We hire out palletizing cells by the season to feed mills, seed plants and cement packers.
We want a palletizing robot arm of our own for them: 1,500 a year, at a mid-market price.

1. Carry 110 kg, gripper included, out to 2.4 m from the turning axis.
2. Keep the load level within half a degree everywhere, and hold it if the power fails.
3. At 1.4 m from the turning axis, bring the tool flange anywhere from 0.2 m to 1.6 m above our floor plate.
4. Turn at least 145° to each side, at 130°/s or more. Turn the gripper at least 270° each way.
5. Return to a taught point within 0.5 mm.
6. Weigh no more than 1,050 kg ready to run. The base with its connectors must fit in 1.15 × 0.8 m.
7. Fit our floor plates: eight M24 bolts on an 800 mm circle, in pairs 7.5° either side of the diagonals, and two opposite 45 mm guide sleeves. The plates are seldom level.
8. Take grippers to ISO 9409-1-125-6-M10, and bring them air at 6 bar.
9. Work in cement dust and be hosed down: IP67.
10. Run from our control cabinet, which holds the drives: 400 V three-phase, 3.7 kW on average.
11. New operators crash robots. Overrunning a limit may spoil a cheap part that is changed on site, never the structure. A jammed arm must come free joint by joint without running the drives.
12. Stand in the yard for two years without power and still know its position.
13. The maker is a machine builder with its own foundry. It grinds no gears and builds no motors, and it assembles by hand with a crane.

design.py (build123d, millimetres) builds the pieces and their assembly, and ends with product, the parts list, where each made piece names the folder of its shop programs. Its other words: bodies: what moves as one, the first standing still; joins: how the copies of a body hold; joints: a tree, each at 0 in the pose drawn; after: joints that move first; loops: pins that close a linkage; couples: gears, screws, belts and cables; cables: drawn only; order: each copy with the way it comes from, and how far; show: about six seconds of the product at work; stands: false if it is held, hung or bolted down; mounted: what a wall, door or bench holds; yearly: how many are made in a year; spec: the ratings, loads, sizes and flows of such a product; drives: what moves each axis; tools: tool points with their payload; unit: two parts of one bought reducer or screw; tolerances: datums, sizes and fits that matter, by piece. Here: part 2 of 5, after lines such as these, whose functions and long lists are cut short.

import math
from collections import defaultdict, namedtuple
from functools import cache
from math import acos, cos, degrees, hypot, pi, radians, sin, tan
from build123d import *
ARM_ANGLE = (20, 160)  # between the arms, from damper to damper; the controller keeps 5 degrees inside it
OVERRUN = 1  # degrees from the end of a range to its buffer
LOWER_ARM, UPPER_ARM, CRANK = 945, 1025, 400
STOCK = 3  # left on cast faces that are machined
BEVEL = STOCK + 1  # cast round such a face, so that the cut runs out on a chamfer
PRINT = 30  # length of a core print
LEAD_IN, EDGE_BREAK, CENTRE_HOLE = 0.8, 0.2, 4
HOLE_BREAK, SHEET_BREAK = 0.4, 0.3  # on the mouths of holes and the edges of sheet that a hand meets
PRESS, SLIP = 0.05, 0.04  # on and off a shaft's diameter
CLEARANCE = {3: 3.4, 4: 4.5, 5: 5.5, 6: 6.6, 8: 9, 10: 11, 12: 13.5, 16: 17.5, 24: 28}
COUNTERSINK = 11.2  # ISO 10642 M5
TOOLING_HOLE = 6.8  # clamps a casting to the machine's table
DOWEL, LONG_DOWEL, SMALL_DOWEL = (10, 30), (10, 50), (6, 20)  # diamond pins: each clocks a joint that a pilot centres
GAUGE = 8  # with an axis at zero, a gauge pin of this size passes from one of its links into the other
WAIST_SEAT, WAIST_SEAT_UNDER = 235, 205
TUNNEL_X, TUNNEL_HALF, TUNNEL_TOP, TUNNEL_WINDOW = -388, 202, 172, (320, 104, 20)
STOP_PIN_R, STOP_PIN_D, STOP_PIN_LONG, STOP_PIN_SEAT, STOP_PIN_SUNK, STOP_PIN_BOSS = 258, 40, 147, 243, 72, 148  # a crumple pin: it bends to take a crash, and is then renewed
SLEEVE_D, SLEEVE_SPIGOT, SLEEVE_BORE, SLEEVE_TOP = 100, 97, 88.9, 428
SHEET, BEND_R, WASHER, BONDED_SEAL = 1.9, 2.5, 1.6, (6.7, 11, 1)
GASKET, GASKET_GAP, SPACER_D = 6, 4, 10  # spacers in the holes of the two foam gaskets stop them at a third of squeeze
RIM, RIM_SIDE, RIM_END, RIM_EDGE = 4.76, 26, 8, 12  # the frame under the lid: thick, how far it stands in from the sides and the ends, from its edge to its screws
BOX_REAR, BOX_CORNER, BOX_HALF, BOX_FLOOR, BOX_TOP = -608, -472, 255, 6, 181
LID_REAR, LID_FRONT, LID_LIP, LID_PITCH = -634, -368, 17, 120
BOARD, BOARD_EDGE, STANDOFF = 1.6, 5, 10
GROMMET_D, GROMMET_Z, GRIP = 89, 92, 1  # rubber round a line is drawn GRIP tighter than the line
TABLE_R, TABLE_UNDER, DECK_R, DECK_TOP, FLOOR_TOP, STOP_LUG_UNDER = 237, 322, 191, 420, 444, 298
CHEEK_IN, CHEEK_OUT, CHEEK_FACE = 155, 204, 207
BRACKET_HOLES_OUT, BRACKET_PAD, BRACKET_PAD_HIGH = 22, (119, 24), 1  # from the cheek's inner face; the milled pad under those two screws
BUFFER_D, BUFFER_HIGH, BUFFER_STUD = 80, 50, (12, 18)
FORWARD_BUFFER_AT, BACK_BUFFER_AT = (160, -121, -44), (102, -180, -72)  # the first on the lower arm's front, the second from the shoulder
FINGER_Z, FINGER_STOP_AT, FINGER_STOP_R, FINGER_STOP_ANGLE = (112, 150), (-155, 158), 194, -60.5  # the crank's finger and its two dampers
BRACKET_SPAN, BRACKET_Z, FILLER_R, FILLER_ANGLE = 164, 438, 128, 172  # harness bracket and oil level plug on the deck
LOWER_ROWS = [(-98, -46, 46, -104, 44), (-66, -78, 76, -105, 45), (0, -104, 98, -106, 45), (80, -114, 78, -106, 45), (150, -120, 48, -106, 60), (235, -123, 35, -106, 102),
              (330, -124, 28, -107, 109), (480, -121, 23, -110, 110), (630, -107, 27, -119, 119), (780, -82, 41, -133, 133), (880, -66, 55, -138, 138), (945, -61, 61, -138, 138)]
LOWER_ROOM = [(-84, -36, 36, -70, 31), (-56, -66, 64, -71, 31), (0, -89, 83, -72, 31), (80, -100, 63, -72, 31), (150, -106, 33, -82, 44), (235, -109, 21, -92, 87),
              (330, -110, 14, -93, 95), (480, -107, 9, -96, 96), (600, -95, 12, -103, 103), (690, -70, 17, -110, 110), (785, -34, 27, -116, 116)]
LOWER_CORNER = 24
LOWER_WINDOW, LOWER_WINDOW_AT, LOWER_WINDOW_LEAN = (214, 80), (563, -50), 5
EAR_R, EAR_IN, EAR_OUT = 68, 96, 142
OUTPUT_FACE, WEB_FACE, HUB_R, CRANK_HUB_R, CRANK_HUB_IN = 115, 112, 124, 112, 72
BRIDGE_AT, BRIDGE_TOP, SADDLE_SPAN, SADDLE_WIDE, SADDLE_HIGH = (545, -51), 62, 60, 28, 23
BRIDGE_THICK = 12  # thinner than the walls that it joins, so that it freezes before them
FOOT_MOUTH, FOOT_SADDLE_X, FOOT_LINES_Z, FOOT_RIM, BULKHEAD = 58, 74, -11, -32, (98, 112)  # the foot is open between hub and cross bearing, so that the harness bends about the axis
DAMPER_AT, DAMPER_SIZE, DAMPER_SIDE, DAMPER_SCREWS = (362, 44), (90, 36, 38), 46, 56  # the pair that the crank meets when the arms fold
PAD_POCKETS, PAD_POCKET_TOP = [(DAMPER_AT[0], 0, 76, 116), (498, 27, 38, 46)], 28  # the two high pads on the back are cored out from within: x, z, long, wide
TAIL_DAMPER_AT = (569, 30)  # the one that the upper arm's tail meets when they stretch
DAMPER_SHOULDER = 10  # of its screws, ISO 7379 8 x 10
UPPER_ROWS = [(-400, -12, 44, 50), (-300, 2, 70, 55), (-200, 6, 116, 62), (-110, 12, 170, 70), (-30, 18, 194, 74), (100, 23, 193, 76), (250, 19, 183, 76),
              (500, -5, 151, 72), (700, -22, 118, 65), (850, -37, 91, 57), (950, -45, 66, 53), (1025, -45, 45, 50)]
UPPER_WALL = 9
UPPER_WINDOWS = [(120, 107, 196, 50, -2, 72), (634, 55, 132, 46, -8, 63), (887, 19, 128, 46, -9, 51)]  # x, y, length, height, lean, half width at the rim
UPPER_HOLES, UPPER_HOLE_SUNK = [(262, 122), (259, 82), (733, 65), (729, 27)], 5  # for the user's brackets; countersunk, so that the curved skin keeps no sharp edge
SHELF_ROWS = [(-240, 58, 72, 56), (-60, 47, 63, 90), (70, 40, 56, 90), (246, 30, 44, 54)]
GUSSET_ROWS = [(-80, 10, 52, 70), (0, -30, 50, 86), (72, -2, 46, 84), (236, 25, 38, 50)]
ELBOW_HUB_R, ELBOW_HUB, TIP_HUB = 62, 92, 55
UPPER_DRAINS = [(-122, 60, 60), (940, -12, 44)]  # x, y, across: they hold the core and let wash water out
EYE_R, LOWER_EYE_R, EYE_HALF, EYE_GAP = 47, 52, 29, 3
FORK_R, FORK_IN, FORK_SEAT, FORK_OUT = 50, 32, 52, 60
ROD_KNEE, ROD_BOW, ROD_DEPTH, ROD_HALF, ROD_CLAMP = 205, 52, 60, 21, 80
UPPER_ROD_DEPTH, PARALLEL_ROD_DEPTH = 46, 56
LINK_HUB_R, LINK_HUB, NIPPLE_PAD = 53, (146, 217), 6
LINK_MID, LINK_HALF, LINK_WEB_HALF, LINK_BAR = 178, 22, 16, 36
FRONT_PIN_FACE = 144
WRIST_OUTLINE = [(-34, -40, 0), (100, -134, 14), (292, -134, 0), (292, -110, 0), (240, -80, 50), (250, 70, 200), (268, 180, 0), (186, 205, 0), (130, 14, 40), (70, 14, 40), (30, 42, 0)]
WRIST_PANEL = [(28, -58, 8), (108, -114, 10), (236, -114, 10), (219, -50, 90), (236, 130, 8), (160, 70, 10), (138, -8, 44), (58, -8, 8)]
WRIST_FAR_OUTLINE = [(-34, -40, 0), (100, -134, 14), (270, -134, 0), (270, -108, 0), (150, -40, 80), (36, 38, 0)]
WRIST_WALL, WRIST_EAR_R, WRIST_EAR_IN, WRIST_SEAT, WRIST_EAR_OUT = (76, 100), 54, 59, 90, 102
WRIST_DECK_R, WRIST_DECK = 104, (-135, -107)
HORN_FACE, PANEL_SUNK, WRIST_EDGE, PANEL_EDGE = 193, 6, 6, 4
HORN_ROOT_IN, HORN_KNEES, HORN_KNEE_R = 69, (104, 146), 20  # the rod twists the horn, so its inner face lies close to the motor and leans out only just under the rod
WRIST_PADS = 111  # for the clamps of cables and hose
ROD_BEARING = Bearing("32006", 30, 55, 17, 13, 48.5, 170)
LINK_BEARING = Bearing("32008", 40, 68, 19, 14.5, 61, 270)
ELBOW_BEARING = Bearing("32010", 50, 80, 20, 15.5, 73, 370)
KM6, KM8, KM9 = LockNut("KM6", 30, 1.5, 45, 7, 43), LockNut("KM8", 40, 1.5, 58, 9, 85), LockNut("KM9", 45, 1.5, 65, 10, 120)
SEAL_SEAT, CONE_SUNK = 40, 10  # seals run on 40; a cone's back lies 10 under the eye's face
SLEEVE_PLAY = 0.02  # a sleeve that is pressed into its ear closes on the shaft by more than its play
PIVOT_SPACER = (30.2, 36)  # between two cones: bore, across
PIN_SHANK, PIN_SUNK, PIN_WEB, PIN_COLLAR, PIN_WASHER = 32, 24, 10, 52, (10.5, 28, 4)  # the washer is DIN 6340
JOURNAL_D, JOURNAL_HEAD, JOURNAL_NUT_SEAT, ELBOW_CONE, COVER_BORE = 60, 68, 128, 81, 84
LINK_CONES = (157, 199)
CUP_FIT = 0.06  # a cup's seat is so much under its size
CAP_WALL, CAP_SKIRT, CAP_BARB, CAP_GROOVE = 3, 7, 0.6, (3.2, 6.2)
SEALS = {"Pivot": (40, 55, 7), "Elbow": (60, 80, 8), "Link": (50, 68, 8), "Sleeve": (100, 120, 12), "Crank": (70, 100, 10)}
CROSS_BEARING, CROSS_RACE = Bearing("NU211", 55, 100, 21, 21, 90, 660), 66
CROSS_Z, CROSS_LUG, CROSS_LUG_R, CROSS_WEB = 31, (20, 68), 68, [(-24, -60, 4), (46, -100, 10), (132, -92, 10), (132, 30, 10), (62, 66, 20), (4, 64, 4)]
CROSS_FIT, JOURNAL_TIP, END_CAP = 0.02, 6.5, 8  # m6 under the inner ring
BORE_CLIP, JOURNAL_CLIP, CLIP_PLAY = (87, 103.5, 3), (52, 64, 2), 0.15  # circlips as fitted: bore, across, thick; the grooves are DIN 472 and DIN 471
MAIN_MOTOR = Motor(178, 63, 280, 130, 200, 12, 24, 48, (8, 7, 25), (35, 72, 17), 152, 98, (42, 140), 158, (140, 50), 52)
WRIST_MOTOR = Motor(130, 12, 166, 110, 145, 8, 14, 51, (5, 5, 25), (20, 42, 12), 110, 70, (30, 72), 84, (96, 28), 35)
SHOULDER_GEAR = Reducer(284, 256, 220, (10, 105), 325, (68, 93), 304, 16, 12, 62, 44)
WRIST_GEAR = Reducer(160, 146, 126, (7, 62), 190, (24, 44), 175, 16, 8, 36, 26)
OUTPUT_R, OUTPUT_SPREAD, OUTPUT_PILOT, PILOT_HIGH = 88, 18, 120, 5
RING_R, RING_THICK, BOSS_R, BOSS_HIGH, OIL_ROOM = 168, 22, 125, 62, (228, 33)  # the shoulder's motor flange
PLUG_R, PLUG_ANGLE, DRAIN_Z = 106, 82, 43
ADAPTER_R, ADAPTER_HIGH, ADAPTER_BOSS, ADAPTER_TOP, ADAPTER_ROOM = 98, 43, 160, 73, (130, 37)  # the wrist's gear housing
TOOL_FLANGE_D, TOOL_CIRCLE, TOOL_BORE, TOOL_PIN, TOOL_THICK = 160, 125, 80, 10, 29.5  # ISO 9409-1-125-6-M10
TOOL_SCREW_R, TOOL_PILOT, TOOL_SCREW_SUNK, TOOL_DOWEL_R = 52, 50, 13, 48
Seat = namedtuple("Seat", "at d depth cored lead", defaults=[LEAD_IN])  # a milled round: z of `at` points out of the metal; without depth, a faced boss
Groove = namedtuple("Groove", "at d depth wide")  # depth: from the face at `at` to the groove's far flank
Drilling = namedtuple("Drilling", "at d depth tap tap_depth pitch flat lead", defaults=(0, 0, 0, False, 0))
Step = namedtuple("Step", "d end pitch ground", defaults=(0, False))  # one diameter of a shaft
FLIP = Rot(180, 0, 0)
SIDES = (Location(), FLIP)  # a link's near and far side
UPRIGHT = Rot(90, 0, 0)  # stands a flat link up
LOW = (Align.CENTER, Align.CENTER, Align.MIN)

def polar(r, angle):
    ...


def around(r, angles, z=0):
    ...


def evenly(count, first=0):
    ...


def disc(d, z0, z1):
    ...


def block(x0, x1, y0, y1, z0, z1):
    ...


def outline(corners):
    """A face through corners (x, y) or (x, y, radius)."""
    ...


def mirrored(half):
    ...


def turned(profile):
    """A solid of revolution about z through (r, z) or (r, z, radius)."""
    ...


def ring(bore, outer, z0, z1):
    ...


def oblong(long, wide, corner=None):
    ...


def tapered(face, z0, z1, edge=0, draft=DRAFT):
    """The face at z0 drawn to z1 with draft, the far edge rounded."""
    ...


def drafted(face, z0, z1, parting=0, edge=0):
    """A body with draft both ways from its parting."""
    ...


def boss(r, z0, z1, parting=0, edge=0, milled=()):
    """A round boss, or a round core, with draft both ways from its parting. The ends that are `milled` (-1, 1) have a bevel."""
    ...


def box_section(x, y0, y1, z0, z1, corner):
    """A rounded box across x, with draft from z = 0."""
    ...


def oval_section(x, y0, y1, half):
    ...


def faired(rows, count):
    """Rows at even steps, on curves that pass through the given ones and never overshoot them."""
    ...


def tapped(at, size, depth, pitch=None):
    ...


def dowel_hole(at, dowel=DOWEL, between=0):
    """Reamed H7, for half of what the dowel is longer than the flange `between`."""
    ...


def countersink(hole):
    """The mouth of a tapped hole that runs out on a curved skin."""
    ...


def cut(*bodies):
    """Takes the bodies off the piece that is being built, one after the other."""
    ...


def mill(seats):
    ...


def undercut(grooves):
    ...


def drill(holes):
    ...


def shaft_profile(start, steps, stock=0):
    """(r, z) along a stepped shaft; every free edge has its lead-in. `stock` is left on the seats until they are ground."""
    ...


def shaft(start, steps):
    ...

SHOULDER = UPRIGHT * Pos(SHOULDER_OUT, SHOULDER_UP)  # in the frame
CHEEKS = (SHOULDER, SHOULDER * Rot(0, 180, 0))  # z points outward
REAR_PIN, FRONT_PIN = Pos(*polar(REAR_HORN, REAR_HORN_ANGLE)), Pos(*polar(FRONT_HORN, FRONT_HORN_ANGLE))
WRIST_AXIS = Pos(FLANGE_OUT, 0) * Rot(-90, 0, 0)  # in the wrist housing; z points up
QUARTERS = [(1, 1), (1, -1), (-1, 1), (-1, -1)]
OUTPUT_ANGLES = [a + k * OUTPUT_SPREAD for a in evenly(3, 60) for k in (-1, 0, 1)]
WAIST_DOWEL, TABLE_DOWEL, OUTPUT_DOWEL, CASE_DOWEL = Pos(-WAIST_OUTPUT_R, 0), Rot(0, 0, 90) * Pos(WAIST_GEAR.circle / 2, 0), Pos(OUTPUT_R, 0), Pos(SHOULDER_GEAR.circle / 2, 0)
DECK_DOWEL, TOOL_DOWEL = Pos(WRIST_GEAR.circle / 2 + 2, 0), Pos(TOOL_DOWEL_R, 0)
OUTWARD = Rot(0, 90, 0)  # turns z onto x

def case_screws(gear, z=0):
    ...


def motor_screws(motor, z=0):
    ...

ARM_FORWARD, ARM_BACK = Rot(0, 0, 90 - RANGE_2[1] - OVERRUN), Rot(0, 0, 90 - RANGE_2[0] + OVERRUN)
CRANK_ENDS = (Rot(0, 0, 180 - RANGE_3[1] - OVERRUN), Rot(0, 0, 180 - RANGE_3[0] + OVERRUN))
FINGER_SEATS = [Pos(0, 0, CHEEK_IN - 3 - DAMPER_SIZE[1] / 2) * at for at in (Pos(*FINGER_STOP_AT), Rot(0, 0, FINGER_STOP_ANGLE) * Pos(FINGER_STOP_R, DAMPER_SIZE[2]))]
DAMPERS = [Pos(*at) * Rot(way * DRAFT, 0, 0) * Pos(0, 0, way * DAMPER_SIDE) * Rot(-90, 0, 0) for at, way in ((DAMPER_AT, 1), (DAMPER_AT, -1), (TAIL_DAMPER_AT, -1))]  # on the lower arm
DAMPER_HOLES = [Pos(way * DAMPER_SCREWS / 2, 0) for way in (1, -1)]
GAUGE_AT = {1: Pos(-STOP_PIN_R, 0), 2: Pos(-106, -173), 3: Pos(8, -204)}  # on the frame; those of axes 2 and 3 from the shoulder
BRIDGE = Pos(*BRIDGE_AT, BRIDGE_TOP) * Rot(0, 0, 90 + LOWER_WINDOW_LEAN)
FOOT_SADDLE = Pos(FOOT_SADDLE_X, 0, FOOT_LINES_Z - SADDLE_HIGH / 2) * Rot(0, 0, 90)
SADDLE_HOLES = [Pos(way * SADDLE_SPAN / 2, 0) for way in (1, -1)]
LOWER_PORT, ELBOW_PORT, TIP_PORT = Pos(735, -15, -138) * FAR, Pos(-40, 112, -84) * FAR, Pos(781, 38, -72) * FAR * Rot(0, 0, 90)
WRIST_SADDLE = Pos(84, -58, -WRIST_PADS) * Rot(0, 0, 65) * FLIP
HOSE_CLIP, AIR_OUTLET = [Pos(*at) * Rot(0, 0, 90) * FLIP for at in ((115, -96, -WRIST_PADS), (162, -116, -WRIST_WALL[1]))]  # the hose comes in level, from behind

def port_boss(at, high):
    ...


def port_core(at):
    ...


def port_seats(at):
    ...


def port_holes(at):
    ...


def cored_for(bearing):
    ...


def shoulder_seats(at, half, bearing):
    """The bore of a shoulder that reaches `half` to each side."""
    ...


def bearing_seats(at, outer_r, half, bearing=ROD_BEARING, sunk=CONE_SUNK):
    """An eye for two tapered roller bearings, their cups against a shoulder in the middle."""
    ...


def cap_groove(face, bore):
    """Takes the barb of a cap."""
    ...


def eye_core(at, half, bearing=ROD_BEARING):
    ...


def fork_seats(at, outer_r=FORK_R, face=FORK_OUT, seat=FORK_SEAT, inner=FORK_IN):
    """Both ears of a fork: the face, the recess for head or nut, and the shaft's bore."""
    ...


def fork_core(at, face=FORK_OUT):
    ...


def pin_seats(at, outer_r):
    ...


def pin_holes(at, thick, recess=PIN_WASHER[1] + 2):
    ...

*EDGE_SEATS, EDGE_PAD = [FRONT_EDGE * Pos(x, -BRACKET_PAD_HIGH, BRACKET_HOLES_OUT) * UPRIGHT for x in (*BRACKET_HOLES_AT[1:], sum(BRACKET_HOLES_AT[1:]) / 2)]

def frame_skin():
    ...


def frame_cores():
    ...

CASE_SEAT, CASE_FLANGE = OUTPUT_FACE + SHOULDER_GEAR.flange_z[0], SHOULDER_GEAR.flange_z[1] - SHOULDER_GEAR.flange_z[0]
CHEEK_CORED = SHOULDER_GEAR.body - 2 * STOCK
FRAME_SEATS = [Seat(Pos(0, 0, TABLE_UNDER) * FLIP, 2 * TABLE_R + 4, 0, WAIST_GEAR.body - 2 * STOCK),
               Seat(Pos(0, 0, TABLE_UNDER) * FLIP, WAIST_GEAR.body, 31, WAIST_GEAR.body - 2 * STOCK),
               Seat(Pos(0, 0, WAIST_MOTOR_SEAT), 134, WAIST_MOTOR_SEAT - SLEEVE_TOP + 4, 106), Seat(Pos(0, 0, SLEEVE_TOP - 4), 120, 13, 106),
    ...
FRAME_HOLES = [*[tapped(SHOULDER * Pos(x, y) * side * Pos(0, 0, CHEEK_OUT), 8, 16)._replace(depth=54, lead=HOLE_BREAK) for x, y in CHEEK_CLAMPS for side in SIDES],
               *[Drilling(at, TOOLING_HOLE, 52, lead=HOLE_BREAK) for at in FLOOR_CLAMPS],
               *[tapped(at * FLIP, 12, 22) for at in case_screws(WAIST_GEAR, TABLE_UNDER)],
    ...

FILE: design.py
FRAME_REAMED = [Drilling(GAUGE_AT[1] * Pos(0, 0, STOP_LUG_UNDER) * FLIP, GAUGE, 54), dowel_hole(TABLE_DOWEL * Pos(0, 0, TABLE_UNDER) * FLIP),
                *[dowel_hole(cheek * CASE_DOWEL * Pos(0, 0, CASE_SEAT), LONG_DOWEL, CASE_FLANGE) for cheek in CHEEKS],
                *[Drilling(SHOULDER * GAUGE_AT[axis] * side * Pos(0, 0, CHEEK_OUT), GAUGE, 52, lead=HOLE_BREAK) for axis, side in zip((3, 2), SIDES)]]


@cache
def make_frame():
    with BuildPart() as frame:
        add(frame_skin())
        cut(*frame_cores(), SHOULDER * disc(CHEEK_CORED, -220, 220))
        mill(FRAME_SEATS)
        extrude(EDGE_PAD * oblong(*BRACKET_PAD), BEVEL, mode=Mode.SUBTRACT)  # the face of the bracket pad
        drill(FRAME_HOLES + FRAME_REAMED)
    return frame.part


# ================================================================ lower arm
ELBOW = Pos(LOWER_ARM, 0)


def cross_lug():
    """The housing of the cross bearing, and the web that ties it to the arm's near wall."""
    with BuildPart() as lug:
        add(boss(CROSS_LUG_R, CROSS_LUG[0], CROSS_LUG[1] + STOCK, CROSS_LUG[0], 3))
        add(tapered(outline(CROSS_WEB), CROSS_Z + 1, CROSS_Z + CROSS_BEARING.wide, 3))
    return lug.part


@cache
def lower_arm_skin():
    heel = ARM_BACK.inverse() * Pos(*BACK_BUFFER_AT[:2]) * Pos(-BUFFER_HIGH, 0)
    with BuildPart() as skin:
        add(Solid.make_loft([box_section(*row, LOWER_CORNER) for row in faired(LOWER_ROWS, 24)]))
        add(ELBOW * boss(EAR_R, -EAR_OUT - STOCK, EAR_OUT + STOCK, milled=[-1, 1]))
        add(boss(HUB_R, -OUTPUT_FACE - STOCK, -68, -68, 3, milled=[-1]))
        add(cross_lug())
        add(tapered(outline([(20, 0), (262, 0), (232, 100, 24), (30, 116)]), -72, -WEB_FACE, 3))  # web behind the hub
        add(tapered(heel * outline([(0, 112), (-106, 112), (-38, -40, 8), (0, -40, 4)]), FOOT_RIM, -WEB_FACE, 3))  # heel that meets the rear buffer
        add([drafted(Pos(x, y - 15) * oblong(DAMPER_SIZE[0] + 10, 30, 4), -70, near, edge=3) for (x, y), near in ((DAMPER_AT, 70), (TAIL_DAMPER_AT, 8))])
        add(drafted(outline([(462, 14), (532, 14), (524, 42, 10), (472, 42, 10)]), -8, 62, edge=3))  # pad for the user's bracket
        add(port_boss(LOWER_PORT, 22))
        add(tapered(outline([(764, 20), (822, 20), (812, 44), (766, 58, 3)]), 98, 124))  # calibration mark of the elbow
    return skin.part


@cache
def lower_arm_room():
    with BuildPart() as room:
        add(Solid.make_loft([box_section(*row, 12) for row in faired(LOWER_ROOM, 20)]))
        extrude(Pos(0, 0, FOOT_RIM) * outline([(FOOT_MOUTH, -50), (FOOT_MOUTH, 130), (-130, 130), (-130, -130), (-60, -130)]), 110, dir=(0, 0, 1))
        cut(BRIDGE * block(-90, 90, -16, 16, -BRIDGE_THICK, 0), block(*BULKHEAD, -130, 130, -100, 100), FOOT_SADDLE * block(-40, 40, -26, 17, -60, 0), cross_lug())
        add(disc(cored_for(CROSS_BEARING), CROSS_LUG[0] - 1, CROSS_LUG[1] + 10))
        add(port_core(LOWER_PORT))
        add([Pos(x, 0, z) * Rot(-90, 0, 0) * tapered(oblong(long, wide, 8), 0, PAD_POCKET_TOP, 4) for x, z, long, wide in PAD_POCKETS])
        add(Pos(*LOWER_WINDOW_AT) * Rot(0, 0, LOWER_WINDOW_LEAN) * tapered(oblong(*LOWER_WINDOW, 22), 80, 125 + PRINT))
        add(Pos(0, 0, FOOT_LINES_Z) * OUTWARD * disc(58, *BULKHEAD))  # the harness passes clear of the bulkhead
        add(Pos(745, -10) * Rot(0, 0, 30) * OUTWARD * disc(52, 0, 190))  # the core's print behind the elbow
    return room.part


def lower_arm_cores():
    fork = outline([(620, -140), (690, -88, 40), (850, -26, 40), (838, 110), (LOWER_ARM + 100, 110), (LOWER_ARM + 100, -140)])
    return [lower_arm_room(), drafted(fork, -EAR_IN, EAR_IN), ELBOW * boss(JOURNAL_D / 2 - STOCK + 2, -EAR_OUT - PRINT, EAR_OUT + PRINT)]


def output_seats(face, r):
    return [Seat(face, 2 * r + 4, 0, 0), Seat(face, OUTPUT_PILOT, PILOT_HIGH + 1, 0)]


def output_holes(face):
    return [tapped(face * at, 16, 28) for at in around(OUTPUT_R, OUTPUT_ANGLES)]


CROSS_FACE, CROSS_SEAT = Pos(0, 0, CROSS_LUG[1]), Pos(0, 0, CROSS_Z)
LOWER_ARM_SEATS = [*output_seats(FLIP * Pos(0, 0, OUTPUT_FACE), HUB_R),
                   *[Seat(at, d, depth, cored_for(CROSS_BEARING)) for at, d, depth in
                     ((CROSS_FACE, 2 * CROSS_LUG_R + 4, 0), (CROSS_FACE, CROSS_BEARING.outer, CROSS_LUG[1] - CROSS_Z), (CROSS_SEAT, CROSS_BEARING.abutment, CROSS_Z - CROSS_LUG[0] + 2))],
                   *[Seat(ELBOW * side * Pos(0, 0, z), d, depth, 50) for side in SIDES for z, d, depth in
                     ((EAR_OUT, 2 * EAR_R + 4, 0), (EAR_OUT, COVER_BORE, EAR_OUT - JOURNAL_NUT_SEAT), (JOURNAL_NUT_SEAT, JOURNAL_D, JOURNAL_NUT_SEAT - EAR_IN + 1))], *port_seats(LOWER_PORT)]
LOWER_ARM_GROOVES = [cap_groove(ELBOW * FLIP * Pos(0, 0, EAR_OUT), COVER_BORE), Groove(CROSS_FACE, BORE_CLIP[1], CROSS_LUG[1] - CROSS_Z - CROSS_BEARING.wide, BORE_CLIP[2] + CLIP_PLAY)]
LOWER_ARM_CLAMPS = [Drilling(BRIDGE * Pos(x, y, -BRIDGE_TOP - 126) * FLIP, TOOLING_HOLE, 36) for x in (-22, 22) for y in (-100, 64)]  # they clamp it to the machine's table
LOWER_ARM_HOLES = [*output_holes(FLIP * Pos(0, 0, OUTPUT_FACE)), *[Drilling(FOOT_SADDLE * at * Pos(0, 0, 75), 14, 26) for at in SADDLE_HOLES],  # the last let the driver through
                   *[tapped(saddle * at, 6, deep) for saddle, deep in ((FOOT_SADDLE, 21), (BRIDGE, BRIDGE_THICK + 3)) for at in SADDLE_HOLES],
                   *[tapped(damper * at, 6, 22) for damper in DAMPERS for at in DAMPER_HOLES], *port_holes(LOWER_PORT)]
LOWER_ARM_REAMED = [dowel_hole(FLIP * Pos(0, 0, OUTPUT_FACE) * OUTPUT_DOWEL), Drilling(Rot(0, 0, -90) * GAUGE_AT[2] * FLIP * Pos(0, 0, WEB_FACE), GAUGE, 24)]


@cache
def make_lower_arm():
    with BuildPart() as arm:
        add(lower_arm_skin())
        cut(*lower_arm_cores())
        mill(LOWER_ARM_SEATS)
        undercut(LOWER_ARM_GROOVES)
        drill(LOWER_ARM_CLAMPS + LOWER_ARM_HOLES + LOWER_ARM_REAMED)
    return arm.part


# ================================================================ crank of axis 3
CRANK_PIN = Pos(CRANK, 0)
FINGER = [(turn.inverse() * seat * Pos(way * (DAMPER_SIZE[0] / 2 + 1), -DAMPER_SIZE[2])).position for turn, seat in zip(CRANK_ENDS, FINGER_SEATS) for way in (-1, 1)]  # tip, root, root, tip
FINGER_TOP = Pos(*tuple(sum(FINGER, Vector()) / 4)[:2], FINGER_Z[1])
CRANK_JOURNAL = (CROSS_Z - JOURNAL_TIP, [Step(CROSS_BEARING.bore + CROSS_FIT, CROSS_Z + CROSS_BEARING.wide), Step(SEALS["Crank"][0], CROSS_LUG[1] + 1)])
JOURNAL_GROOVE = Groove(Pos(0, 0, CRANK_JOURNAL[0]) * FLIP, JOURNAL_CLIP[0], JOURNAL_TIP, JOURNAL_CLIP[2] + CLIP_PLAY)


def cast_journal():
    """The journal of the cross bearing, with stock and draft."""
    tip, (seat, track) = CRANK_JOURNAL
    small, large = seat.d / 2 + STOCK, track.d / 2 + STOCK
    return turned([(0, tip - STOCK), (small, tip - STOCK, 3), (small + 1, seat.end - STOCK, 3), (large, seat.end - STOCK, 3), (large + 1, CRANK_HUB_IN, 2.5),
                   (large + 8, CRANK_HUB_IN), (large + 8, CRANK_HUB_IN + 2), (0, CRANK_HUB_IN + 2)])


@cache
def crank_skin():
    side = outline([(10, -104), (125, -22, 80), (290, -22, 200), (CRANK, -46), (CRANK, 47), (16, 108)])
    plan = outline([(0, CRANK_HUB_IN + 3), (170, CRANK_HUB_IN + 3, 60), (300, -56, 30), (CRANK + 5, -56), (CRANK + 5, 56), (330, 56, 60), (215, FINGER_Z[0], 80), (0, FINGER_Z[0])])
    with BuildPart() as skin:
        add(tapered(side, FINGER_Z[0], -70))
        add(Solid.extrude(Plane.XZ.offset(-150) * plan, (0, -300, 0)), mode=Mode.INTERSECT)
        add(boss(CRANK_HUB_R, CRANK_HUB_IN, OUTPUT_FACE + STOCK, FINGER_Z[0], 3))
        add(cast_journal())
        add(tapered(outline([(-52, 70), (100, 70), (24, 199, 6), (-36, 198, 6)]), FINGER_Z[0], CRANK_HUB_IN + 3))  # carries the finger
        add(tapered(outline([(corner.X, corner.Y, 3) for corner in FINGER]), FINGER_Z[0], FINGER_Z[1] + STOCK))
        add(CRANK_PIN * boss(FORK_R, -FORK_OUT - STOCK, FORK_OUT + STOCK, milled=[-1, 1]))
    return skin.part


def crank_cores():
    gap = outline([(205, -60), (205, -22), (338, 19, 30), (346, 90), (CRANK + 80, 90), (CRANK + 80, -60)])
    return [drafted(gap, -FORK_IN, FORK_IN), fork_core(CRANK_PIN)]


CRANK_SEATS = [*output_seats(Pos(0, 0, OUTPUT_FACE), CRANK_HUB_R), *fork_seats(CRANK_PIN), Seat(FINGER_TOP, 120, 0, 0)]
CRANK_HOLES = output_holes(Pos(0, 0, OUTPUT_FACE))
CRANK_CLAMPS = [Drilling(Pos(x, y, FINGER_Z[0]), TOOLING_HOLE, deep) for x, y, deep in ((0, 132, 42), (40, 126, 42), (200, -6, 70), (200, 62, 70))]  # they clamp it to the machine's table and keep out of the neck, which the rod strains most
CRANK_REAMED = [dowel_hole(Pos(0, 0, OUTPUT_FACE) * OUTPUT_DOWEL), Drilling(Rot(0, 0, 180) * GAUGE_AT[3] * Pos(0, 0, FINGER_Z[1]), GAUGE, 16)]


@cache
def make_crank():
    track = CRANK_JOURNAL[1][-1]
    with BuildPart() as crank:
        add(crank_skin())
        cut(*crank_cores())
        mill(CRANK_SEATS)
        cut(turned([(0, 0), (0, CRANK_JOURNAL[0]), *shaft_profile(*CRANK_JOURNAL)[:-2], (track.d / 2, track.end), (track.d, track.end), (track.d, 0)]))
        cut(ring(JOURNAL_GROOVE.d, track.d, CROSS_Z - JOURNAL_GROOVE.wide, CROSS_Z))
        drill(CRANK_CLAMPS + CRANK_HOLES + CRANK_REAMED)
    return crank.part


# ================================================================ upper arm
TAIL, TIP = Pos(-CRANK, 0), Pos(UPPER_ARM, 0)


@cache
def upper_arm_skin():
    stretched = Rot(0, 0, 180 - ARM_ANGLE[1] - OVERRUN) * Pos(TAIL_DAMPER_AT[0] - LOWER_ARM, TAIL_DAMPER_AT[1] + DAMPER_SIZE[2] - 5)
    with BuildPart() as skin:
        add(Solid.make_loft([oval_section(*row) for row in faired(UPPER_ROWS, 26)]))
        add(Solid.make_loft([box_section(x, y0, y1, -half, half, 4) for x, y0, y1, half in SHELF_ROWS], ruled=True))
        add(Solid.make_loft([box_section(x, y0, y1, -half, half, 4) for x, y0, y1, half in GUSSET_ROWS], ruled=True))
        add(boss(ELBOW_HUB_R, -ELBOW_HUB - STOCK, ELBOW_HUB + STOCK))
        add(TIP * boss(FORK_R, -TIP_HUB - STOCK, TIP_HUB + STOCK, milled=[-1, 1]))
        add(TAIL * drafted(outline([(0, 47), (22, -42), (96, 8, 120), (180, 20, 16), (180, 66, 16)]), -57, 57, edge=6))
        add(TAIL * boss(FORK_R, -FORK_OUT - STOCK, FORK_OUT + STOCK, milled=[-1, 1]))
        add(tapered(stretched * outline([(-42, 0, 8), (26, 0, 40), (104, 50), (-46, 50)]), 0, -FORK_OUT, 2))  # heel that meets the damper
        add([port_boss(at, 40) for at in (ELBOW_PORT, TIP_PORT)])
    return skin.part


@cache
def upper_arm_room():
    rows = [(x, y0 + UPPER_WALL, y1 - UPPER_WALL - (x < -100), half - UPPER_WALL) for x, y0, y1, half in faired(UPPER_ROWS, 26)[2:-1]]
    with BuildPart() as room:
        add(Solid.make_loft([oval_section(*row) for row in rows]))
        cut(disc(2 * ELBOW_HUB_R - 12, -100, 100))
        for x, y, long, high, lean, half in UPPER_WINDOWS:
            flare = [(half - 5, 0), (half + 5, 14), (half + PRINT, 14)]
            rims = [(Pos(0, 0, z) * oblong(long + more, high + more)).outer_wire() for z, more in [(-z, more) for z, more in flare[::-1]] + flare]
            add(Pos(x, y) * Rot(0, 0, lean) * Solid.make_loft(rims, ruled=True))
        add([Pos(x, y) * UPRIGHT * disc(d, 0, d + PRINT) for x, y, d in UPPER_DRAINS])
        add([port_core(at) for at in (ELBOW_PORT, TIP_PORT)])
    return room.part

def upper_arm_cores():
    gap = TAIL * outline([(-80, -80), (150, -80), (150, -12), (58, 24, 20), (52, 85), (-80, 85)])
    return [upper_arm_room(), drafted(gap, -FORK_IN, FORK_IN), fork_core(TAIL), eye_core(Location(), ELBOW_HUB, ELBOW_BEARING), eye_core(TIP, TIP_HUB)]


UPPER_ARM_SEATS = [*fork_seats(TAIL), *bearing_seats(Location(), ELBOW_HUB_R, ELBOW_HUB, ELBOW_BEARING, ELBOW_HUB - ELBOW_CONE), *bearing_seats(TIP, FORK_R, TIP_HUB),
                   *port_seats(ELBOW_PORT), *port_seats(TIP_PORT)]
UPPER_ARM_PADS = [Pos(x, y) * side * Pos(0, 0, 76 if x < 500 else 64) for x, y in UPPER_HOLES for side in SIDES]
UPPER_ARM_HOLES = [tapped(at, 8, 19)._replace(lead=UPPER_HOLE_SUNK) for at in UPPER_ARM_PADS]
UPPER_PORT_HOLES = [*port_holes(ELBOW_PORT), *port_holes(TIP_PORT)]


@cache
def make_upper_arm():
    with BuildPart() as arm:
        add(upper_arm_skin())
        cut(*upper_arm_cores())
        mill(UPPER_ARM_SEATS)
        drill([hole._replace(lead=0) for hole in UPPER_ARM_HOLES] + UPPER_PORT_HOLES)
        add([countersink(hole) for hole in UPPER_ARM_HOLES], mode=Mode.SUBTRACT)
    return arm.part


# ================================================================ rods
Rod = namedtuple("Rod", "long eye shank web web_half capped pads", defaults=[()])


def straight_rod(long, depth, web_half, capped=()):
    h = depth / 2
    lower = [(10, -42), (75, -h, 150), (long - 75, -h, 150), (long - 10, -42)]
    web = [(10, -34, 8), (75, 8 - h, 158), (long - 75, 8 - h, 158), (long - 10, -34, 8)]
    return Rod(long, EYE_R, mirrored(lower), mirrored(web), web_half, capped)


def bowed_band(long, start, half, corner):
    rise = ROD_BOW * start / ROD_KNEE
    edge = [(start, rise, corner), (ROD_KNEE, ROD_BOW, 160), (long - ROD_KNEE, ROD_BOW, 160), (long - start, rise, corner)]
    return [(x, y - half, r) for x, y, r in edge] + [(x, y + half, r) for x, y, r in edge[::-1]]


PARALLEL_ROD = straight_rod(LOWER_ARM, PARALLEL_ROD_DEPTH, 13)
UPPER_ROD = straight_rod(UPPER_ARM, UPPER_ROD_DEPTH, 6, SIDES[1:])
LOWER_ROD = Rod(LOWER_ARM, LOWER_EYE_R, bowed_band(LOWER_ARM, 0, ROD_DEPTH / 2, 0), bowed_band(LOWER_ARM, 24, ROD_DEPTH / 2 - 9, 10), 15, SIDES[:1], [Pos(713, ROD_BOW)])


def rod_eyes(rod):
    return [Location(), Pos(rod.long, 0)]


def rod_clamps(rod):
    """Holes in the web clamp a rod to the machine's fixture."""
    y = ROD_BOW * ROD_CLAMP / ROD_KNEE * (rod is LOWER_ROD)
    return [Drilling(Pos(x, y, rod.web_half), TOOLING_HOLE, 2 * rod.web_half + 4) for x in (ROD_CLAMP, rod.long - ROD_CLAMP)]


def rod_skin(rod):
    with BuildPart() as skin:
        add(drafted(outline(rod.shank), -ROD_HALF, ROD_HALF, edge=3))
        cut(*[tapered(outline(rod.web), way * (ROD_HALF + 1), way * rod.web_half, 3, 8) for way in (1, -1)])
        add([at * boss(rod.eye, -EYE_HALF - STOCK, EYE_HALF + STOCK, edge=5) for at in rod_eyes(rod)] + [at * boss(10, 0, ROD_HALF, edge=2) for at in rod.pads])
    return skin.part


def rod_cores(rod):
    return [eye_core(at, EYE_HALF) for at in rod_eyes(rod)]


def rod_seats(rod):
    return [seat for at in rod_eyes(rod) for seat in bearing_seats(at, rod.eye, EYE_HALF)]


def rod_grooves(rod):
    return [cap_groove(at * side * Pos(0, 0, EYE_HALF), ROD_BEARING.outer) for at in rod_eyes(rod) for side in rod.capped]


def finished_rod(rod):
    with BuildPart() as part:
        add(rod_skin(rod))
        cut(*rod_cores(rod))
        mill(rod_seats(rod))
        undercut(rod_grooves(rod))
        drill(rod_clamps(rod))
    return part.part


def make_parallel_rod():
    return finished_rod(PARALLEL_ROD)


def make_lower_levelling_rod():
    return finished_rod(LOWER_ROD)


def make_upper_levelling_rod():
    return finished_rod(UPPER_ROD)


# ================================================================ triangular link
LINK_PINS = [REAR_PIN * Pos(0, 0, CHEEK_FACE), FRONT_PIN * Pos(0, 0, FRONT_PIN_FACE) * FLIP]
LINK_BACKS = (152, 203)  # the cast faces behind the rear and the front pin


@cache
def triangular_link_skin():
    corners = [Vector(), FRONT_PIN.position, REAR_PIN.position]
    sides = [(b - a).length for a, b in zip(corners[1:] + corners[:1], corners[2:] + corners[:2])]
    centre = sum((c * s for c, s in zip(corners, sides)), Vector()) / sum(sides)
    inside = corners[1].cross(corners[2]).length / sum(sides)
    outer, window = [outline([(p.X, p.Y, r) for p in [centre + (c - centre) * (1 + out / inside) for c in corners]]) for out, r in ((LINK_BAR / 2, 22), (-LINK_BAR / 2 + 1, 15))]
    with BuildPart() as skin:
        add(drafted(outer, LINK_MID - LINK_HALF, LINK_MID + LINK_HALF, LINK_MID, 3))
        for way in (1, -1):
            cut(tapered(window, LINK_MID + way * (LINK_HALF + 1), LINK_MID, draft=3))
        for a, b in zip(corners, corners[1:] + corners[:1]):  # the face toward the arm, which the upper rod strains most, has no grooves
            groove = Plane((a + b) / 2, x_dir=b - a, z_dir=(0, 0, 1)).location * oblong((b - a).length - 120, 17)
            cut(tapered(groove, LINK_MID + LINK_HALF + 1, LINK_MID + LINK_WEB_HALF, draft=12))
        add(boss(LINK_HUB_R, LINK_HUB[0] - STOCK, LINK_HUB[1] + STOCK, LINK_MID, milled=[-1, 1]))
        add(drafted(Pos(LINK_HUB_R, 0) * oblong(2 * NIPPLE_PAD, 22, 4), LINK_MID - 14, LINK_MID + 24, LINK_MID, 2))
        add(REAR_PIN * boss(44, LINK_BACKS[0], CHEEK_FACE + STOCK, LINK_MID, 4))
        add(FRONT_PIN * boss(38, FRONT_PIN_FACE - STOCK, LINK_BACKS[1], LINK_MID, 6))
    return skin.part


def triangular_link_cores():
    return [eye_core(Pos(0, 0, LINK_MID), LINK_HUB[1] - LINK_MID, LINK_BEARING)]


LINK_FACES = [Pos(0, 0, LINK_HUB[1]), Pos(0, 0, LINK_HUB[0]) * FLIP]
LINK_BORES = [(LINK_FACES[0], COVER_BORE, LINK_HUB[1] - LINK_CONES[1]),  # room for the nut's socket
              (Pos(0, 0, LINK_CONES[1]), LINK_BEARING.outer - CUP_FIT, LINK_BEARING.wide), (LINK_FACES[1], LINK_BEARING.outer - CUP_FIT, LINK_CONES[0] + LINK_BEARING.wide - LINK_HUB[0])]
LINK_SEATS = [*[Seat(face, 2 * LINK_HUB_R + 4, 0, cored_for(LINK_BEARING)) for face in LINK_FACES], *[Seat(*bore, cored_for(LINK_BEARING)) for bore in LINK_BORES],
              *shoulder_seats(Pos(0, 0, LINK_MID), LINK_CONES[1] - LINK_BEARING.wide - LINK_MID, LINK_BEARING),
              *pin_seats(LINK_PINS[0], 44), *pin_seats(LINK_PINS[1], 38)]
LINK_GROOVES = [cap_groove(Pos(0, 0, LINK_HUB[1]), COVER_BORE)]
GREASE_NIPPLE = Pos(LINK_HUB_R + NIPPLE_PAD, 0, LINK_MID) * OUTWARD  # feeds between the two cups
LINK_HOLES = [*pin_holes(LINK_PINS[0], CHEEK_FACE - LINK_BACKS[0]), *pin_holes(LINK_PINS[1], LINK_BACKS[1] - FRONT_PIN_FACE, 34), tapped(GREASE_NIPPLE, 8, 8, 1), Drilling(GREASE_NIPPLE, 3, 29)]


@cache
def make_triangular_link():
    with BuildPart() as link:
        add(triangular_link_skin())
        cut(*triangular_link_cores())
        mill(LINK_SEATS)
        undercut(LINK_GROOVES)
        drill(LINK_HOLES)
    return link.part


# ================================================================ wrist housing
WRIST_PIN, HORN_BACK = FRONT_PIN * Pos(0, 0, FRONT_PIN_FACE) * FLIP, FRONT_PIN * Pos(0, 0, HORN_FACE)


@cache
def wrist_housing_skin():
    (inner, outer), (under, top) = WRIST_WALL, WRIST_DECK
    horn_in, horn_out = FRONT_PIN_FACE + 4, HORN_FACE - 11

    def leaning(z0, z1, z2, z3):
        """The near wall seen from the front: it leans out to clear the upper rod."""
        inside = [(-150, z0), (HORN_KNEES[0], z0, 30), (HORN_KNEES[1], z2, HORN_KNEE_R), (260, z2)]
        return Solid.extrude(Plane.YZ.offset(-100) * outline([*inside, (260, z3), (146, z3, 10), (56, z1, 30), (-150, z1)]), (450, 0, 0))

    outside = leaning(-10, outer, -10, horn_out).shell()
    with BuildPart() as panel:
        extrude(outline(WRIST_PANEL), 250)
        cut(leaning(-10, outer - PANEL_SUNK, -10, horn_out - PANEL_SUNK))
    with BuildPart() as skin:
        extrude(outline(WRIST_OUTLINE), 250)
        add(leaning(HORN_ROOT_IN, outer, horn_in, horn_out), mode=Mode.INTERSECT)
        fillet(skin.edges().filter_by(lambda edge: outside.distance_to(edge @ 0.5) < 0.01), WRIST_EDGE)
        cut(panel.part)
        fillet(skin.edges(Select.NEW), PANEL_EDGE)
        add(tapered(outline(WRIST_FAR_OUTLINE), -inner, -outer, PANEL_EDGE))
        cut(WRIST_AXIS * block(24, 130, -130, 130, under - 10, top + 34).cut(disc(2 * WRIST_DECK_R - 8, under - 10, 0)))  # both walls run out into the round deck
        add(WRIST_AXIS * turned([(0, under - STOCK), (WRIST_DECK_R - BEVEL, under - STOCK), (WRIST_DECK_R, under - STOCK + BEVEL), (WRIST_DECK_R, top, 6), (0, top)]))
        add(Solid.extrude(Pos(0, 0, -inner - 4) * outline([(52, -99), (100, -133), (190, -133), (190, top - 2), (100, top - 2), (62, -84)]), (0, 0, 2 * inner + 8)))
        add([side * boss(WRIST_EAR_R, WRIST_EAR_IN, WRIST_EAR_OUT + STOCK, WRIST_EAR_IN, 12) for side in SIDES])
        add(FRONT_PIN * boss(EYE_R, FRONT_PIN_FACE - STOCK, HORN_FACE + STOCK, FRONT_PIN_FACE - STOCK, milled=[-1, 1]))
        add([at * tapered(oblong(*size, 6), outer - 2 - WRIST_PADS, 0, draft=0) for at, size in ((WRIST_SADDLE, (78, 36)), (HOSE_CLIP, (18, 20)))])
    return skin.part


def wrist_housing_cores():
    return [fork_core(Location(), WRIST_EAR_OUT), WRIST_AXIS * disc(ADAPTER_BOSS - 2 * STOCK, WRIST_DECK[0] - 10, WRIST_DECK[1] + 1)]


DECK_UNDER = WRIST_AXIS * Pos(0, 0, WRIST_DECK[0]) * FLIP
WRIST_SEATS = [Seat(DECK_UNDER, 2 * WRIST_DECK_R + 4, 0, ADAPTER_BOSS - 2 * STOCK), Seat(DECK_UNDER, ADAPTER_BOSS, 31, ADAPTER_BOSS - 2 * STOCK),
               *fork_seats(Location(), WRIST_EAR_R, WRIST_EAR_OUT, WRIST_SEAT, WRIST_EAR_IN), *pin_seats(WRIST_PIN, EYE_R),
               Seat(HORN_BACK, 2 * EYE_R + 4, 0, 0), Seat(HORN_BACK, ROD_BEARING.outer, HORN_FACE - FRONT_PIN_FACE - PIN_SUNK - PIN_WEB, 0)]
WRIST_GROOVES = [cap_groove(face, ROD_BEARING.outer) for face in (*[side * Pos(0, 0, WRIST_EAR_OUT) for side in SIDES], HORN_BACK)]
WRIST_HOLES = [*[tapped(DECK_UNDER * at, 8, 19) for at in case_screws(WRIST_GEAR)], pin_holes(WRIST_PIN, HORN_FACE - FRONT_PIN_FACE)[0], tapped(AIR_OUTLET, 10, 14),
               *[tapped(at, 6, 13) for at in (HOSE_CLIP, *[WRIST_SADDLE * hole for hole in SADDLE_HOLES])]]
WRIST_REAMED = [dowel_hole(DECK_UNDER * DECK_DOWEL, SMALL_DOWEL)]


@cache
def make_wrist_housing():
    with BuildPart() as housing:
        add(wrist_housing_skin())
        cut(*wrist_housing_cores())
        mill(WRIST_SEATS)
        undercut(WRIST_GROOVES)
        drill(WRIST_HOLES + WRIST_REAMED)
    return housing.part


# ================================================================ turned pieces
CONE_BACK = EYE_HALF - CONE_SUNK
PIN_CONE = EYE_GAP + CONE_SUNK
PIN_NUT = PIN_CONE + 2 * CONE_BACK


def relief(nut):
    return nut.d - 1.5 * nut.pitch


ROD_PIN = (1 - PIN_SUNK, [Step(PIN_SHANK + PRESS, 0, ground=True), Step(PIN_COLLAR, EYE_GAP), Step(SEAL_SEAT, PIN_CONE, ground=True),
                          Step(ROD_BEARING.bore, PIN_NUT - 3, ground=True), Step(relief(KM6), PIN_NUT), Step(KM6.d, PIN_NUT + 8.5, KM6.pitch)])
ROD_PIN_HOLE = tapped(Pos(0, 0, ROD_PIN[0]) * FLIP, 10, 18)


def make_rod_pin():
    with BuildPart() as pin:
        add(shaft(*ROD_PIN))
        drill([ROD_PIN_HOLE])
    return pin.part


def fork_parts(cone, seat, press):
    """Shaft, sleeve and spacer of a fork's pivot.

    The shaft is pressed into one ear and the sleeve into the other. The nut clamps sleeve, cones and spacer solid; the spacer is ground to give the bearings 0.03 of preload.
    """
    steps = [Step(KM6.d, -seat - 1, KM6.pitch), Step(relief(KM6), 2 - seat), Step(ROD_BEARING.bore - SLEEVE_PLAY, -cone, ground=True),
             Step(ROD_BEARING.bore, cone, ground=True), Step(SEAL_SEAT + press, seat, ground=True), Step(46, seat + 5)]
    between = cone - ROD_BEARING.wide
    return (-seat - 10, steps), (0, [Step(SEAL_SEAT + press, seat + 1 - cone, ground=True)]), (-between, [Step(PIVOT_SPACER[1], between)])


FORK_SHAFT, THRUST_SLEEVE, ROD_SPACER = fork_parts(CONE_BACK, FORK_SEAT, PRESS)
WRIST_SHAFT, WRIST_SLEEVE, WRIST_SPACER = fork_parts(TIP_HUB - CONE_SUNK, WRIST_SEAT, PRESS)


def centred_shaft(start, steps):
    with BuildPart() as part:
        add(shaft(start, steps))
        with Locations((0, 0, start)):
            Cone(CENTRE_HOLE * tan(pi / 6), 0, CENTRE_HOLE, align=LOW, mode=Mode.SUBTRACT)
    return part.part


def make_fork_shaft():
    return centred_shaft(*FORK_SHAFT)


def make_wrist_shaft():
    return centred_shaft(*WRIST_SHAFT)


def bush(steps, bore):
    with BuildPart() as part:
        add(shaft(*steps))
        Hole(bore / 2)
        chamfer(part.edges().filter_by(GeomType.CIRCLE).group_by(SortBy.RADIUS)[0], LEAD_IN)
    return part.part


def make_thrust_sleeve():
    return bush(THRUST_SLEEVE, ROD_BEARING.bore)


def make_wrist_sleeve():
    return bush(WRIST_SLEEVE, ROD_BEARING.bore)


def make_rod_spacer():
    return bush(ROD_SPACER, PIVOT_SPACER[0])


def make_wrist_spacer():
    return bush(WRIST_SPACER, PIVOT_SPACER[0])


CABLE_SLEEVE = (WAIST_SEAT_UNDER - WAIST_SEAT, [Step(SLEEVE_SPIGOT + 0.09, 0, ground=True), Step(SLEEVE_D, SLEEVE_TOP - WAIST_SEAT, ground=True)])
SLEEVE_GROOVE = (SLEEVE_SPIGOT - 3, -9, -6)  # for an O-ring 94 x 2: floor, from, to


def make_cable_sleeve():
    with BuildPart() as sleeve:
        add(bush(CABLE_SLEEVE, SLEEVE_BORE))
        cut(ring(SLEEVE_GROOVE[0], SLEEVE_D, *SLEEVE_GROOVE[1:]))
    return sleeve.part


# One shaft goes through the elbow. Its nut clamps sleeve, cones and spacer solid against its shoulder; the spacer is ground to give the bearings 0.03 of preload
ELBOW_END, ELBOW_NUT = EAR_OUT - 1, JOURNAL_NUT_SEAT + 1
ELBOW_SHAFT = (-ELBOW_END, [Step(KM9.d, -ELBOW_NUT, KM9.pitch), Step(relief(KM9), 3 - ELBOW_NUT), Step(ELBOW_BEARING.bore, ELBOW_CONE, ground=True),
                            Step(JOURNAL_D + PRESS, JOURNAL_NUT_SEAT, ground=True), Step(JOURNAL_HEAD, ELBOW_END), Step(SEALS["Link"][0], LINK_CONES[0], ground=True),
                            Step(LINK_BEARING.bore, LINK_CONES[1] - 3, ground=True), Step(relief(KM8), LINK_CONES[1]), Step(KM8.d, LINK_CONES[1] + KM8.wide + 2, KM8.pitch)])
ELBOW_SLEEVE = (0, [Step(JOURNAL_D + PRESS, ELBOW_NUT - ELBOW_CONE, ground=True)])
SPACER_END, SPACER_BORE = ELBOW_CONE - ELBOW_BEARING.wide, 50.8
ELBOW_SPACER = (-SPACER_END, [Step(58, 6 - SPACER_END), Step(63, SPACER_END - 6), Step(58, SPACER_END)])


def make_elbow_shaft():
    return centred_shaft(*ELBOW_SHAFT)


def make_elbow_sleeve():
    return bush(ELBOW_SLEEVE, ELBOW_BEARING.bore + SLIP)


def make_elbow_spacer():
    return bush(ELBOW_SPACER, SPACER_BORE)


STOP_PIN = (0, [Step(STOP_PIN_D - SLIP, STOP_PIN_LONG)])
STOP_PIN_HOLES = [Drilling(Pos(0, 0, STOP_PIN_LONG), CLEARANCE[12], STOP_PIN_LONG + 2), Drilling(Pos(0, 0, STOP_PIN_LONG), 20, 13, flat=True)]


def make_stop_pin():
    with BuildPart() as pin:
        add(shaft(*STOP_PIN))
        drill(STOP_PIN_HOLES)
    return pin.part


def case_recess(gear):
    """Takes the end of a reducer's case; 0.2 is left for its O-ring."""
    deep, r = gear.case[1] - gear.flange_z[1] + 0.2, gear.body / 2
    return [(r + LEAD_IN, 0), (r, LEAD_IN), (r, deep)]


MOTOR_FLANGE_OUTSIDE = [(RING_R - 1, 0), (RING_R, 1), (RING_R, RING_THICK - 2), (RING_R - 2, RING_THICK), (BOSS_R + 3, RING_THICK), (BOSS_R, RING_THICK + 3),
                        (BOSS_R, BOSS_HIGH - 2), (BOSS_R - 2, BOSS_HIGH)]
MOTOR_FLANGE_INSIDE = [*case_recess(SHOULDER_GEAR), (OIL_ROOM[0] / 2, case_recess(SHOULDER_GEAR)[-1][1]), (OIL_ROOM[0] / 2, OIL_ROOM[1]), (MAIN_MOTOR.spigot / 2, OIL_ROOM[1]),
                       (MAIN_MOTOR.spigot / 2, BOSS_HIGH - LEAD_IN), (MAIN_MOTOR.spigot / 2 + LEAD_IN, BOSS_HIGH)]
SHOULDER_FILLER, SHOULDER_DRAIN = Pos(*polar(PLUG_R, PLUG_ANGLE), BOSS_HIGH), Pos(0, -BOSS_R, DRAIN_Z) * UPRIGHT
MOTOR_FLANGE_HOLES = [*[Drilling(at, CLEARANCE[12], RING_THICK + 1) for at in case_screws(SHOULDER_GEAR, RING_THICK)],
                      *[tapped(at, 12, 20)._replace(depth=23) for at in motor_screws(MAIN_MOTOR, BOSS_HIGH)], tapped(SHOULDER_FILLER, 12, 32, 1.5),
                      tapped(SHOULDER_DRAIN, 16, 14, 1.5)._replace(depth=28), Drilling(Pos(0, 22 - BOSS_R, OIL_ROOM[1]) * FLIP, 12, DRAIN_Z - OIL_ROOM[1])]
MOTOR_FLANGE_HOLES += [dowel_hole(CASE_DOWEL * FLIP, LONG_DOWEL, CASE_FLANGE)._replace(d=10.5)]  # the spigot centres it, and the dowel only clocks it


def make_motor_flange():
    with BuildPart() as flange:
        with BuildSketch(Plane.XZ):
            Polygon(*MOTOR_FLANGE_OUTSIDE, *MOTOR_FLANGE_INSIDE[::-1], align=None)
        revolve(axis=Axis.Z)
        drill(MOTOR_FLANGE_HOLES)
    return flange.part


GEAR_HOUSING_OUTSIDE = shaft_profile(0, [Step(2 * ADAPTER_R, ADAPTER_HIGH), Step(ADAPTER_BOSS - 0.1, ADAPTER_TOP)])
GEAR_HOUSING_INSIDE = [*case_recess(WRIST_GEAR), (ADAPTER_ROOM[0] / 2, case_recess(WRIST_GEAR)[-1][1]), (ADAPTER_ROOM[0] / 2, ADAPTER_ROOM[1]),
                       (WRIST_MOTOR.spigot / 2, ADAPTER_ROOM[1]), (WRIST_MOTOR.spigot / 2, ADAPTER_TOP - LEAD_IN), (WRIST_MOTOR.spigot / 2 + LEAD_IN, ADAPTER_TOP)]
WRIST_PORT_ANGLES = (45, 180)
WRIST_PORTS = [Rot(0, 0, a) * Pos(ADAPTER_R - 1, 0, 28) * Rot(0, 90, 0) for a in WRIST_PORT_ANGLES]
GEAR_HOUSING_HOLES = [*[Drilling(at, CLEARANCE[8], ADAPTER_HIGH + 1) for at in case_screws(WRIST_GEAR, ADAPTER_HIGH)], *[tapped(at, 8, 21) for at in motor_screws(WRIST_MOTOR, ADAPTER_TOP)]]
GEAR_HOUSING_REAMED = [dowel_hole(DECK_DOWEL * Pos(0, 0, ADAPTER_HIGH), SMALL_DOWEL)]
GEAR_HOUSING_PORTS = [*[Drilling(at * Pos(0, 0, 1), 20, 1, flat=True) for at in WRIST_PORTS], *[tapped(at, 12, 15, 1.5)._replace(depth=34) for at in WRIST_PORTS]]

POINTER_ANGLE, POINTER_SIZE = -90, (32, 72, 7.94)
POINTER_AT = Rot(0, 0, POINTER_ANGLE + 90) * Pos(0, -ADAPTER_R, ADAPTER_HIGH - 1 - POINTER_SIZE[1] / 2) * UPRIGHT
POINTER_SCREWS = [Pos(0, y) for y in (8, 22)]
GEAR_HOUSING_PORTS += [tapped(POINTER_AT * at, 5, 10) for at in POINTER_SCREWS]


def calibration_plate_face():
    """The notch takes the tongue of a gauge that sticks in the tool flange's rim."""
    with BuildSketch() as sketch:
        RectangleRounded(*POINTER_SIZE[:2], 3)
        with Locations((0, -POINTER_SIZE[1] / 2)):
            SlotOverall(20, GAUGE, rotation=90, mode=Mode.SUBTRACT)
    return sketch.face()


def make_calibration_plate():
    with BuildPart() as plate:
        extrude(calibration_plate_face(), POINTER_SIZE[2])
        with Locations(*[at * Pos(0, 0, POINTER_SIZE[2]) for at in POINTER_SCREWS]):
            CounterSinkHole(CLEARANCE[5] / 2, COUNTERSINK / 2, counter_sink_angle=90)
    return plate.part


def make_wrist_gear_housing():
    with BuildPart() as housing:
        with BuildSketch(Plane.XZ):
            Polygon(*GEAR_HOUSING_OUTSIDE, *GEAR_HOUSING_INSIDE[::-1], align=None)
        revolve(axis=Axis.Z)
        drill(GEAR_HOUSING_HOLES + GEAR_HOUSING_REAMED + GEAR_HOUSING_PORTS)
    return housing.part


TOOL_SCREW_ANGLES = evenly(6)[1:]  # five of six, so that it fits one way
TOOL_FLANGE = (0, [Step(TOOL_FLANGE_D, TOOL_THICK)])
TOOL_FLANGE_SEATS = [Seat(FLIP, TOOL_BORE, 8, 0), Seat(Pos(0, 0, TOOL_THICK), TOOL_PILOT, PILOT_HIGH + 1, 0)]
TOOL_CENTRE_HOLE = 40
TOOL_FLANGE_HOLES = [*[tapped(FLIP * at, 10, 16)._replace(lead=HOLE_BREAK) for at in around(TOOL_CIRCLE / 2, evenly(6, 30))],
                     *[Drilling(FLIP * at, CLEARANCE[12], TOOL_THICK + 1) for at in around(TOOL_SCREW_R, TOOL_SCREW_ANGLES)],
                     *[Drilling(FLIP * at, 20, TOOL_SCREW_SUNK, flat=True, lead=HOLE_BREAK) for at in around(TOOL_SCREW_R, TOOL_SCREW_ANGLES)]]
TOOL_PIN_HOLES = [Drilling(FLIP * at, d, TOOL_THICK + 2, lead=HOLE_BREAK) for at, d in ((Pos(TOOL_CIRCLE / 2, 0), TOOL_PIN), (TOOL_DOWEL, DOWEL[0]))]  # reamed in one set-up
TOOL_GAUGE_HOLE = Drilling(Rot(0, 0, POINTER_ANGLE) * Pos(TOOL_FLANGE_D / 2, 0, TOOL_THICK - 9) * OUTWARD, GAUGE, 9)


def make_tool_flange():
    with BuildPart() as flange:
        add(shaft(*TOOL_FLANGE))
        Hole(TOOL_CENTRE_HOLE / 2)
        mill(TOOL_FLANGE_SEATS)
        chamfer(flange.edges().filter_by(GeomType.CIRCLE).group_by(SortBy.RADIUS)[0], LEAD_IN)
        drill([*TOOL_FLANGE_HOLES, *TOOL_PIN_HOLES, TOOL_GAUGE_HOLE])
    return flange.part


# ================================================================ moulded pieces
ROD_CAP, WRIST_CAP, ELBOW_CAP = (88, ROD_BEARING.outer), (74, ROD_BEARING.outer), (102, COVER_BORE)  # across, bore


def cap(across, bore, dimple=False):
    r, skirt, edge = across / 2, (bore - CUP_FIT) / 2, -CAP_GROOVE[0]
    barb = [(skirt + CAP_BARB, edge - 1), (skirt + CAP_BARB, edge - 0.5), (skirt, edge - 0.1)]
    middle = [(7, CAP_WALL), (5, CAP_WALL - 1), (0, CAP_WALL - 1)] if dimple else [(0, CAP_WALL)]
    with BuildPart() as part:
        add(turned([(0, 0), (skirt - 2, 0, 0.6), (skirt - 1.6, -CAP_SKIRT), (skirt - 0.5, -CAP_SKIRT), *barb, (skirt, 0), (r, 0), (r - 0.1, CAP_WALL, 1), *middle]))
    return part.part


def make_rod_cap():
    return cap(*ROD_CAP, dimple=True)


def make_wrist_cap():
    return cap(*WRIST_CAP)


def make_elbow_cap():
    return cap(*ELBOW_CAP)


def make_crank_damper():
    long, wide, high = DAMPER_SIZE
    with BuildPart() as damper:
        add(tapered(oblong(long, wide, 8), 0, high, 3, 2))
        with Locations(*[at * Pos(0, 0, high) for at in DAMPER_HOLES]):
            CounterBoreHole(4.2, 7, high - DAMPER_SHOULDER - 1)
        Hole(4.2)  # lets the middle cure, and bulge
    return damper.part


# ================================================================ sheet pieces
HALF = SHEET / 2
BOX_FRONT, BOX_NECK, WALL_FOOT, WALL_TOP, WALL_NICK = TUNNEL_X - GASKET_GAP, TUNNEL_HALF + 8, BOX_FLOOR + SHEET, BOX_TOP - RIM, BEND_R
TRAY_PATH = [(BOX_FRONT, BOX_FLOOR + HALF), (BOX_REAR + HALF, BOX_FLOOR + HALF), (BOX_REAR + HALF, WALL_TOP)]
WALL_HALF = [(BOX_REAR + SHEET, BOX_HALF - HALF), (BOX_CORNER, BOX_HALF - HALF), (BOX_FRONT - HALF, BOX_NECK - HALF)]
LID_Z, LID_HALF, LID_SHOULDER, LID_NECK = BOX_TOP + GASKET_GAP, BOX_HALF + BEND_R + HALF, BOX_CORNER + 12, 200
LID_PATH = [(-LID_HALF, LID_Z - LID_LIP), (-LID_HALF, LID_Z + HALF), (LID_HALF, LID_Z + HALF), (LID_HALF, LID_Z - LID_LIP)]
LID_TONGUE = [(LID_SHOULDER, BOX_HALF - 2), (LID_FRONT, LID_NECK)]
LINER_WIDE, LINER_HIGH, LINER_LIP = 35, SADDLE_HIGH / 2, 2
SADDLE_PATH = [(-37, HALF), (-18.5, HALF), (-18.5, SADDLE_HIGH + HALF), (18.5, SADDLE_HIGH + HALF), (18.5, HALF), (37, HALF)]
BRACKET_PATH, BRACKET_LONG = [(-58, 18), (-58, HALF), (58, HALF), (58, 18)], BRACKET_SPAN + 24
BRACKET_HOLES = [([Location()], GROMMET_D), (around(BRACKET_SPAN / 2, evenly(2)), 7)]


def on_rear_wall(y, z):
    return Pos(BOX_REAR, y, z) * Rot(0, -90, 0)


def board_holes(size):
    return [(i * (size[0] / 2 - BOARD_EDGE), j * (size[1] / 2 - BOARD_EDGE)) for i, j in QUARTERS]


POWER_INLET, SIGNAL_INLET, AIR_INLET = on_rear_wall(0, 95), on_rear_wall(130, 95), on_rear_wall(-110, 95)
BUTTONS = [on_rear_wall(y, 145) for y in (-200, -165, -130, -95)]
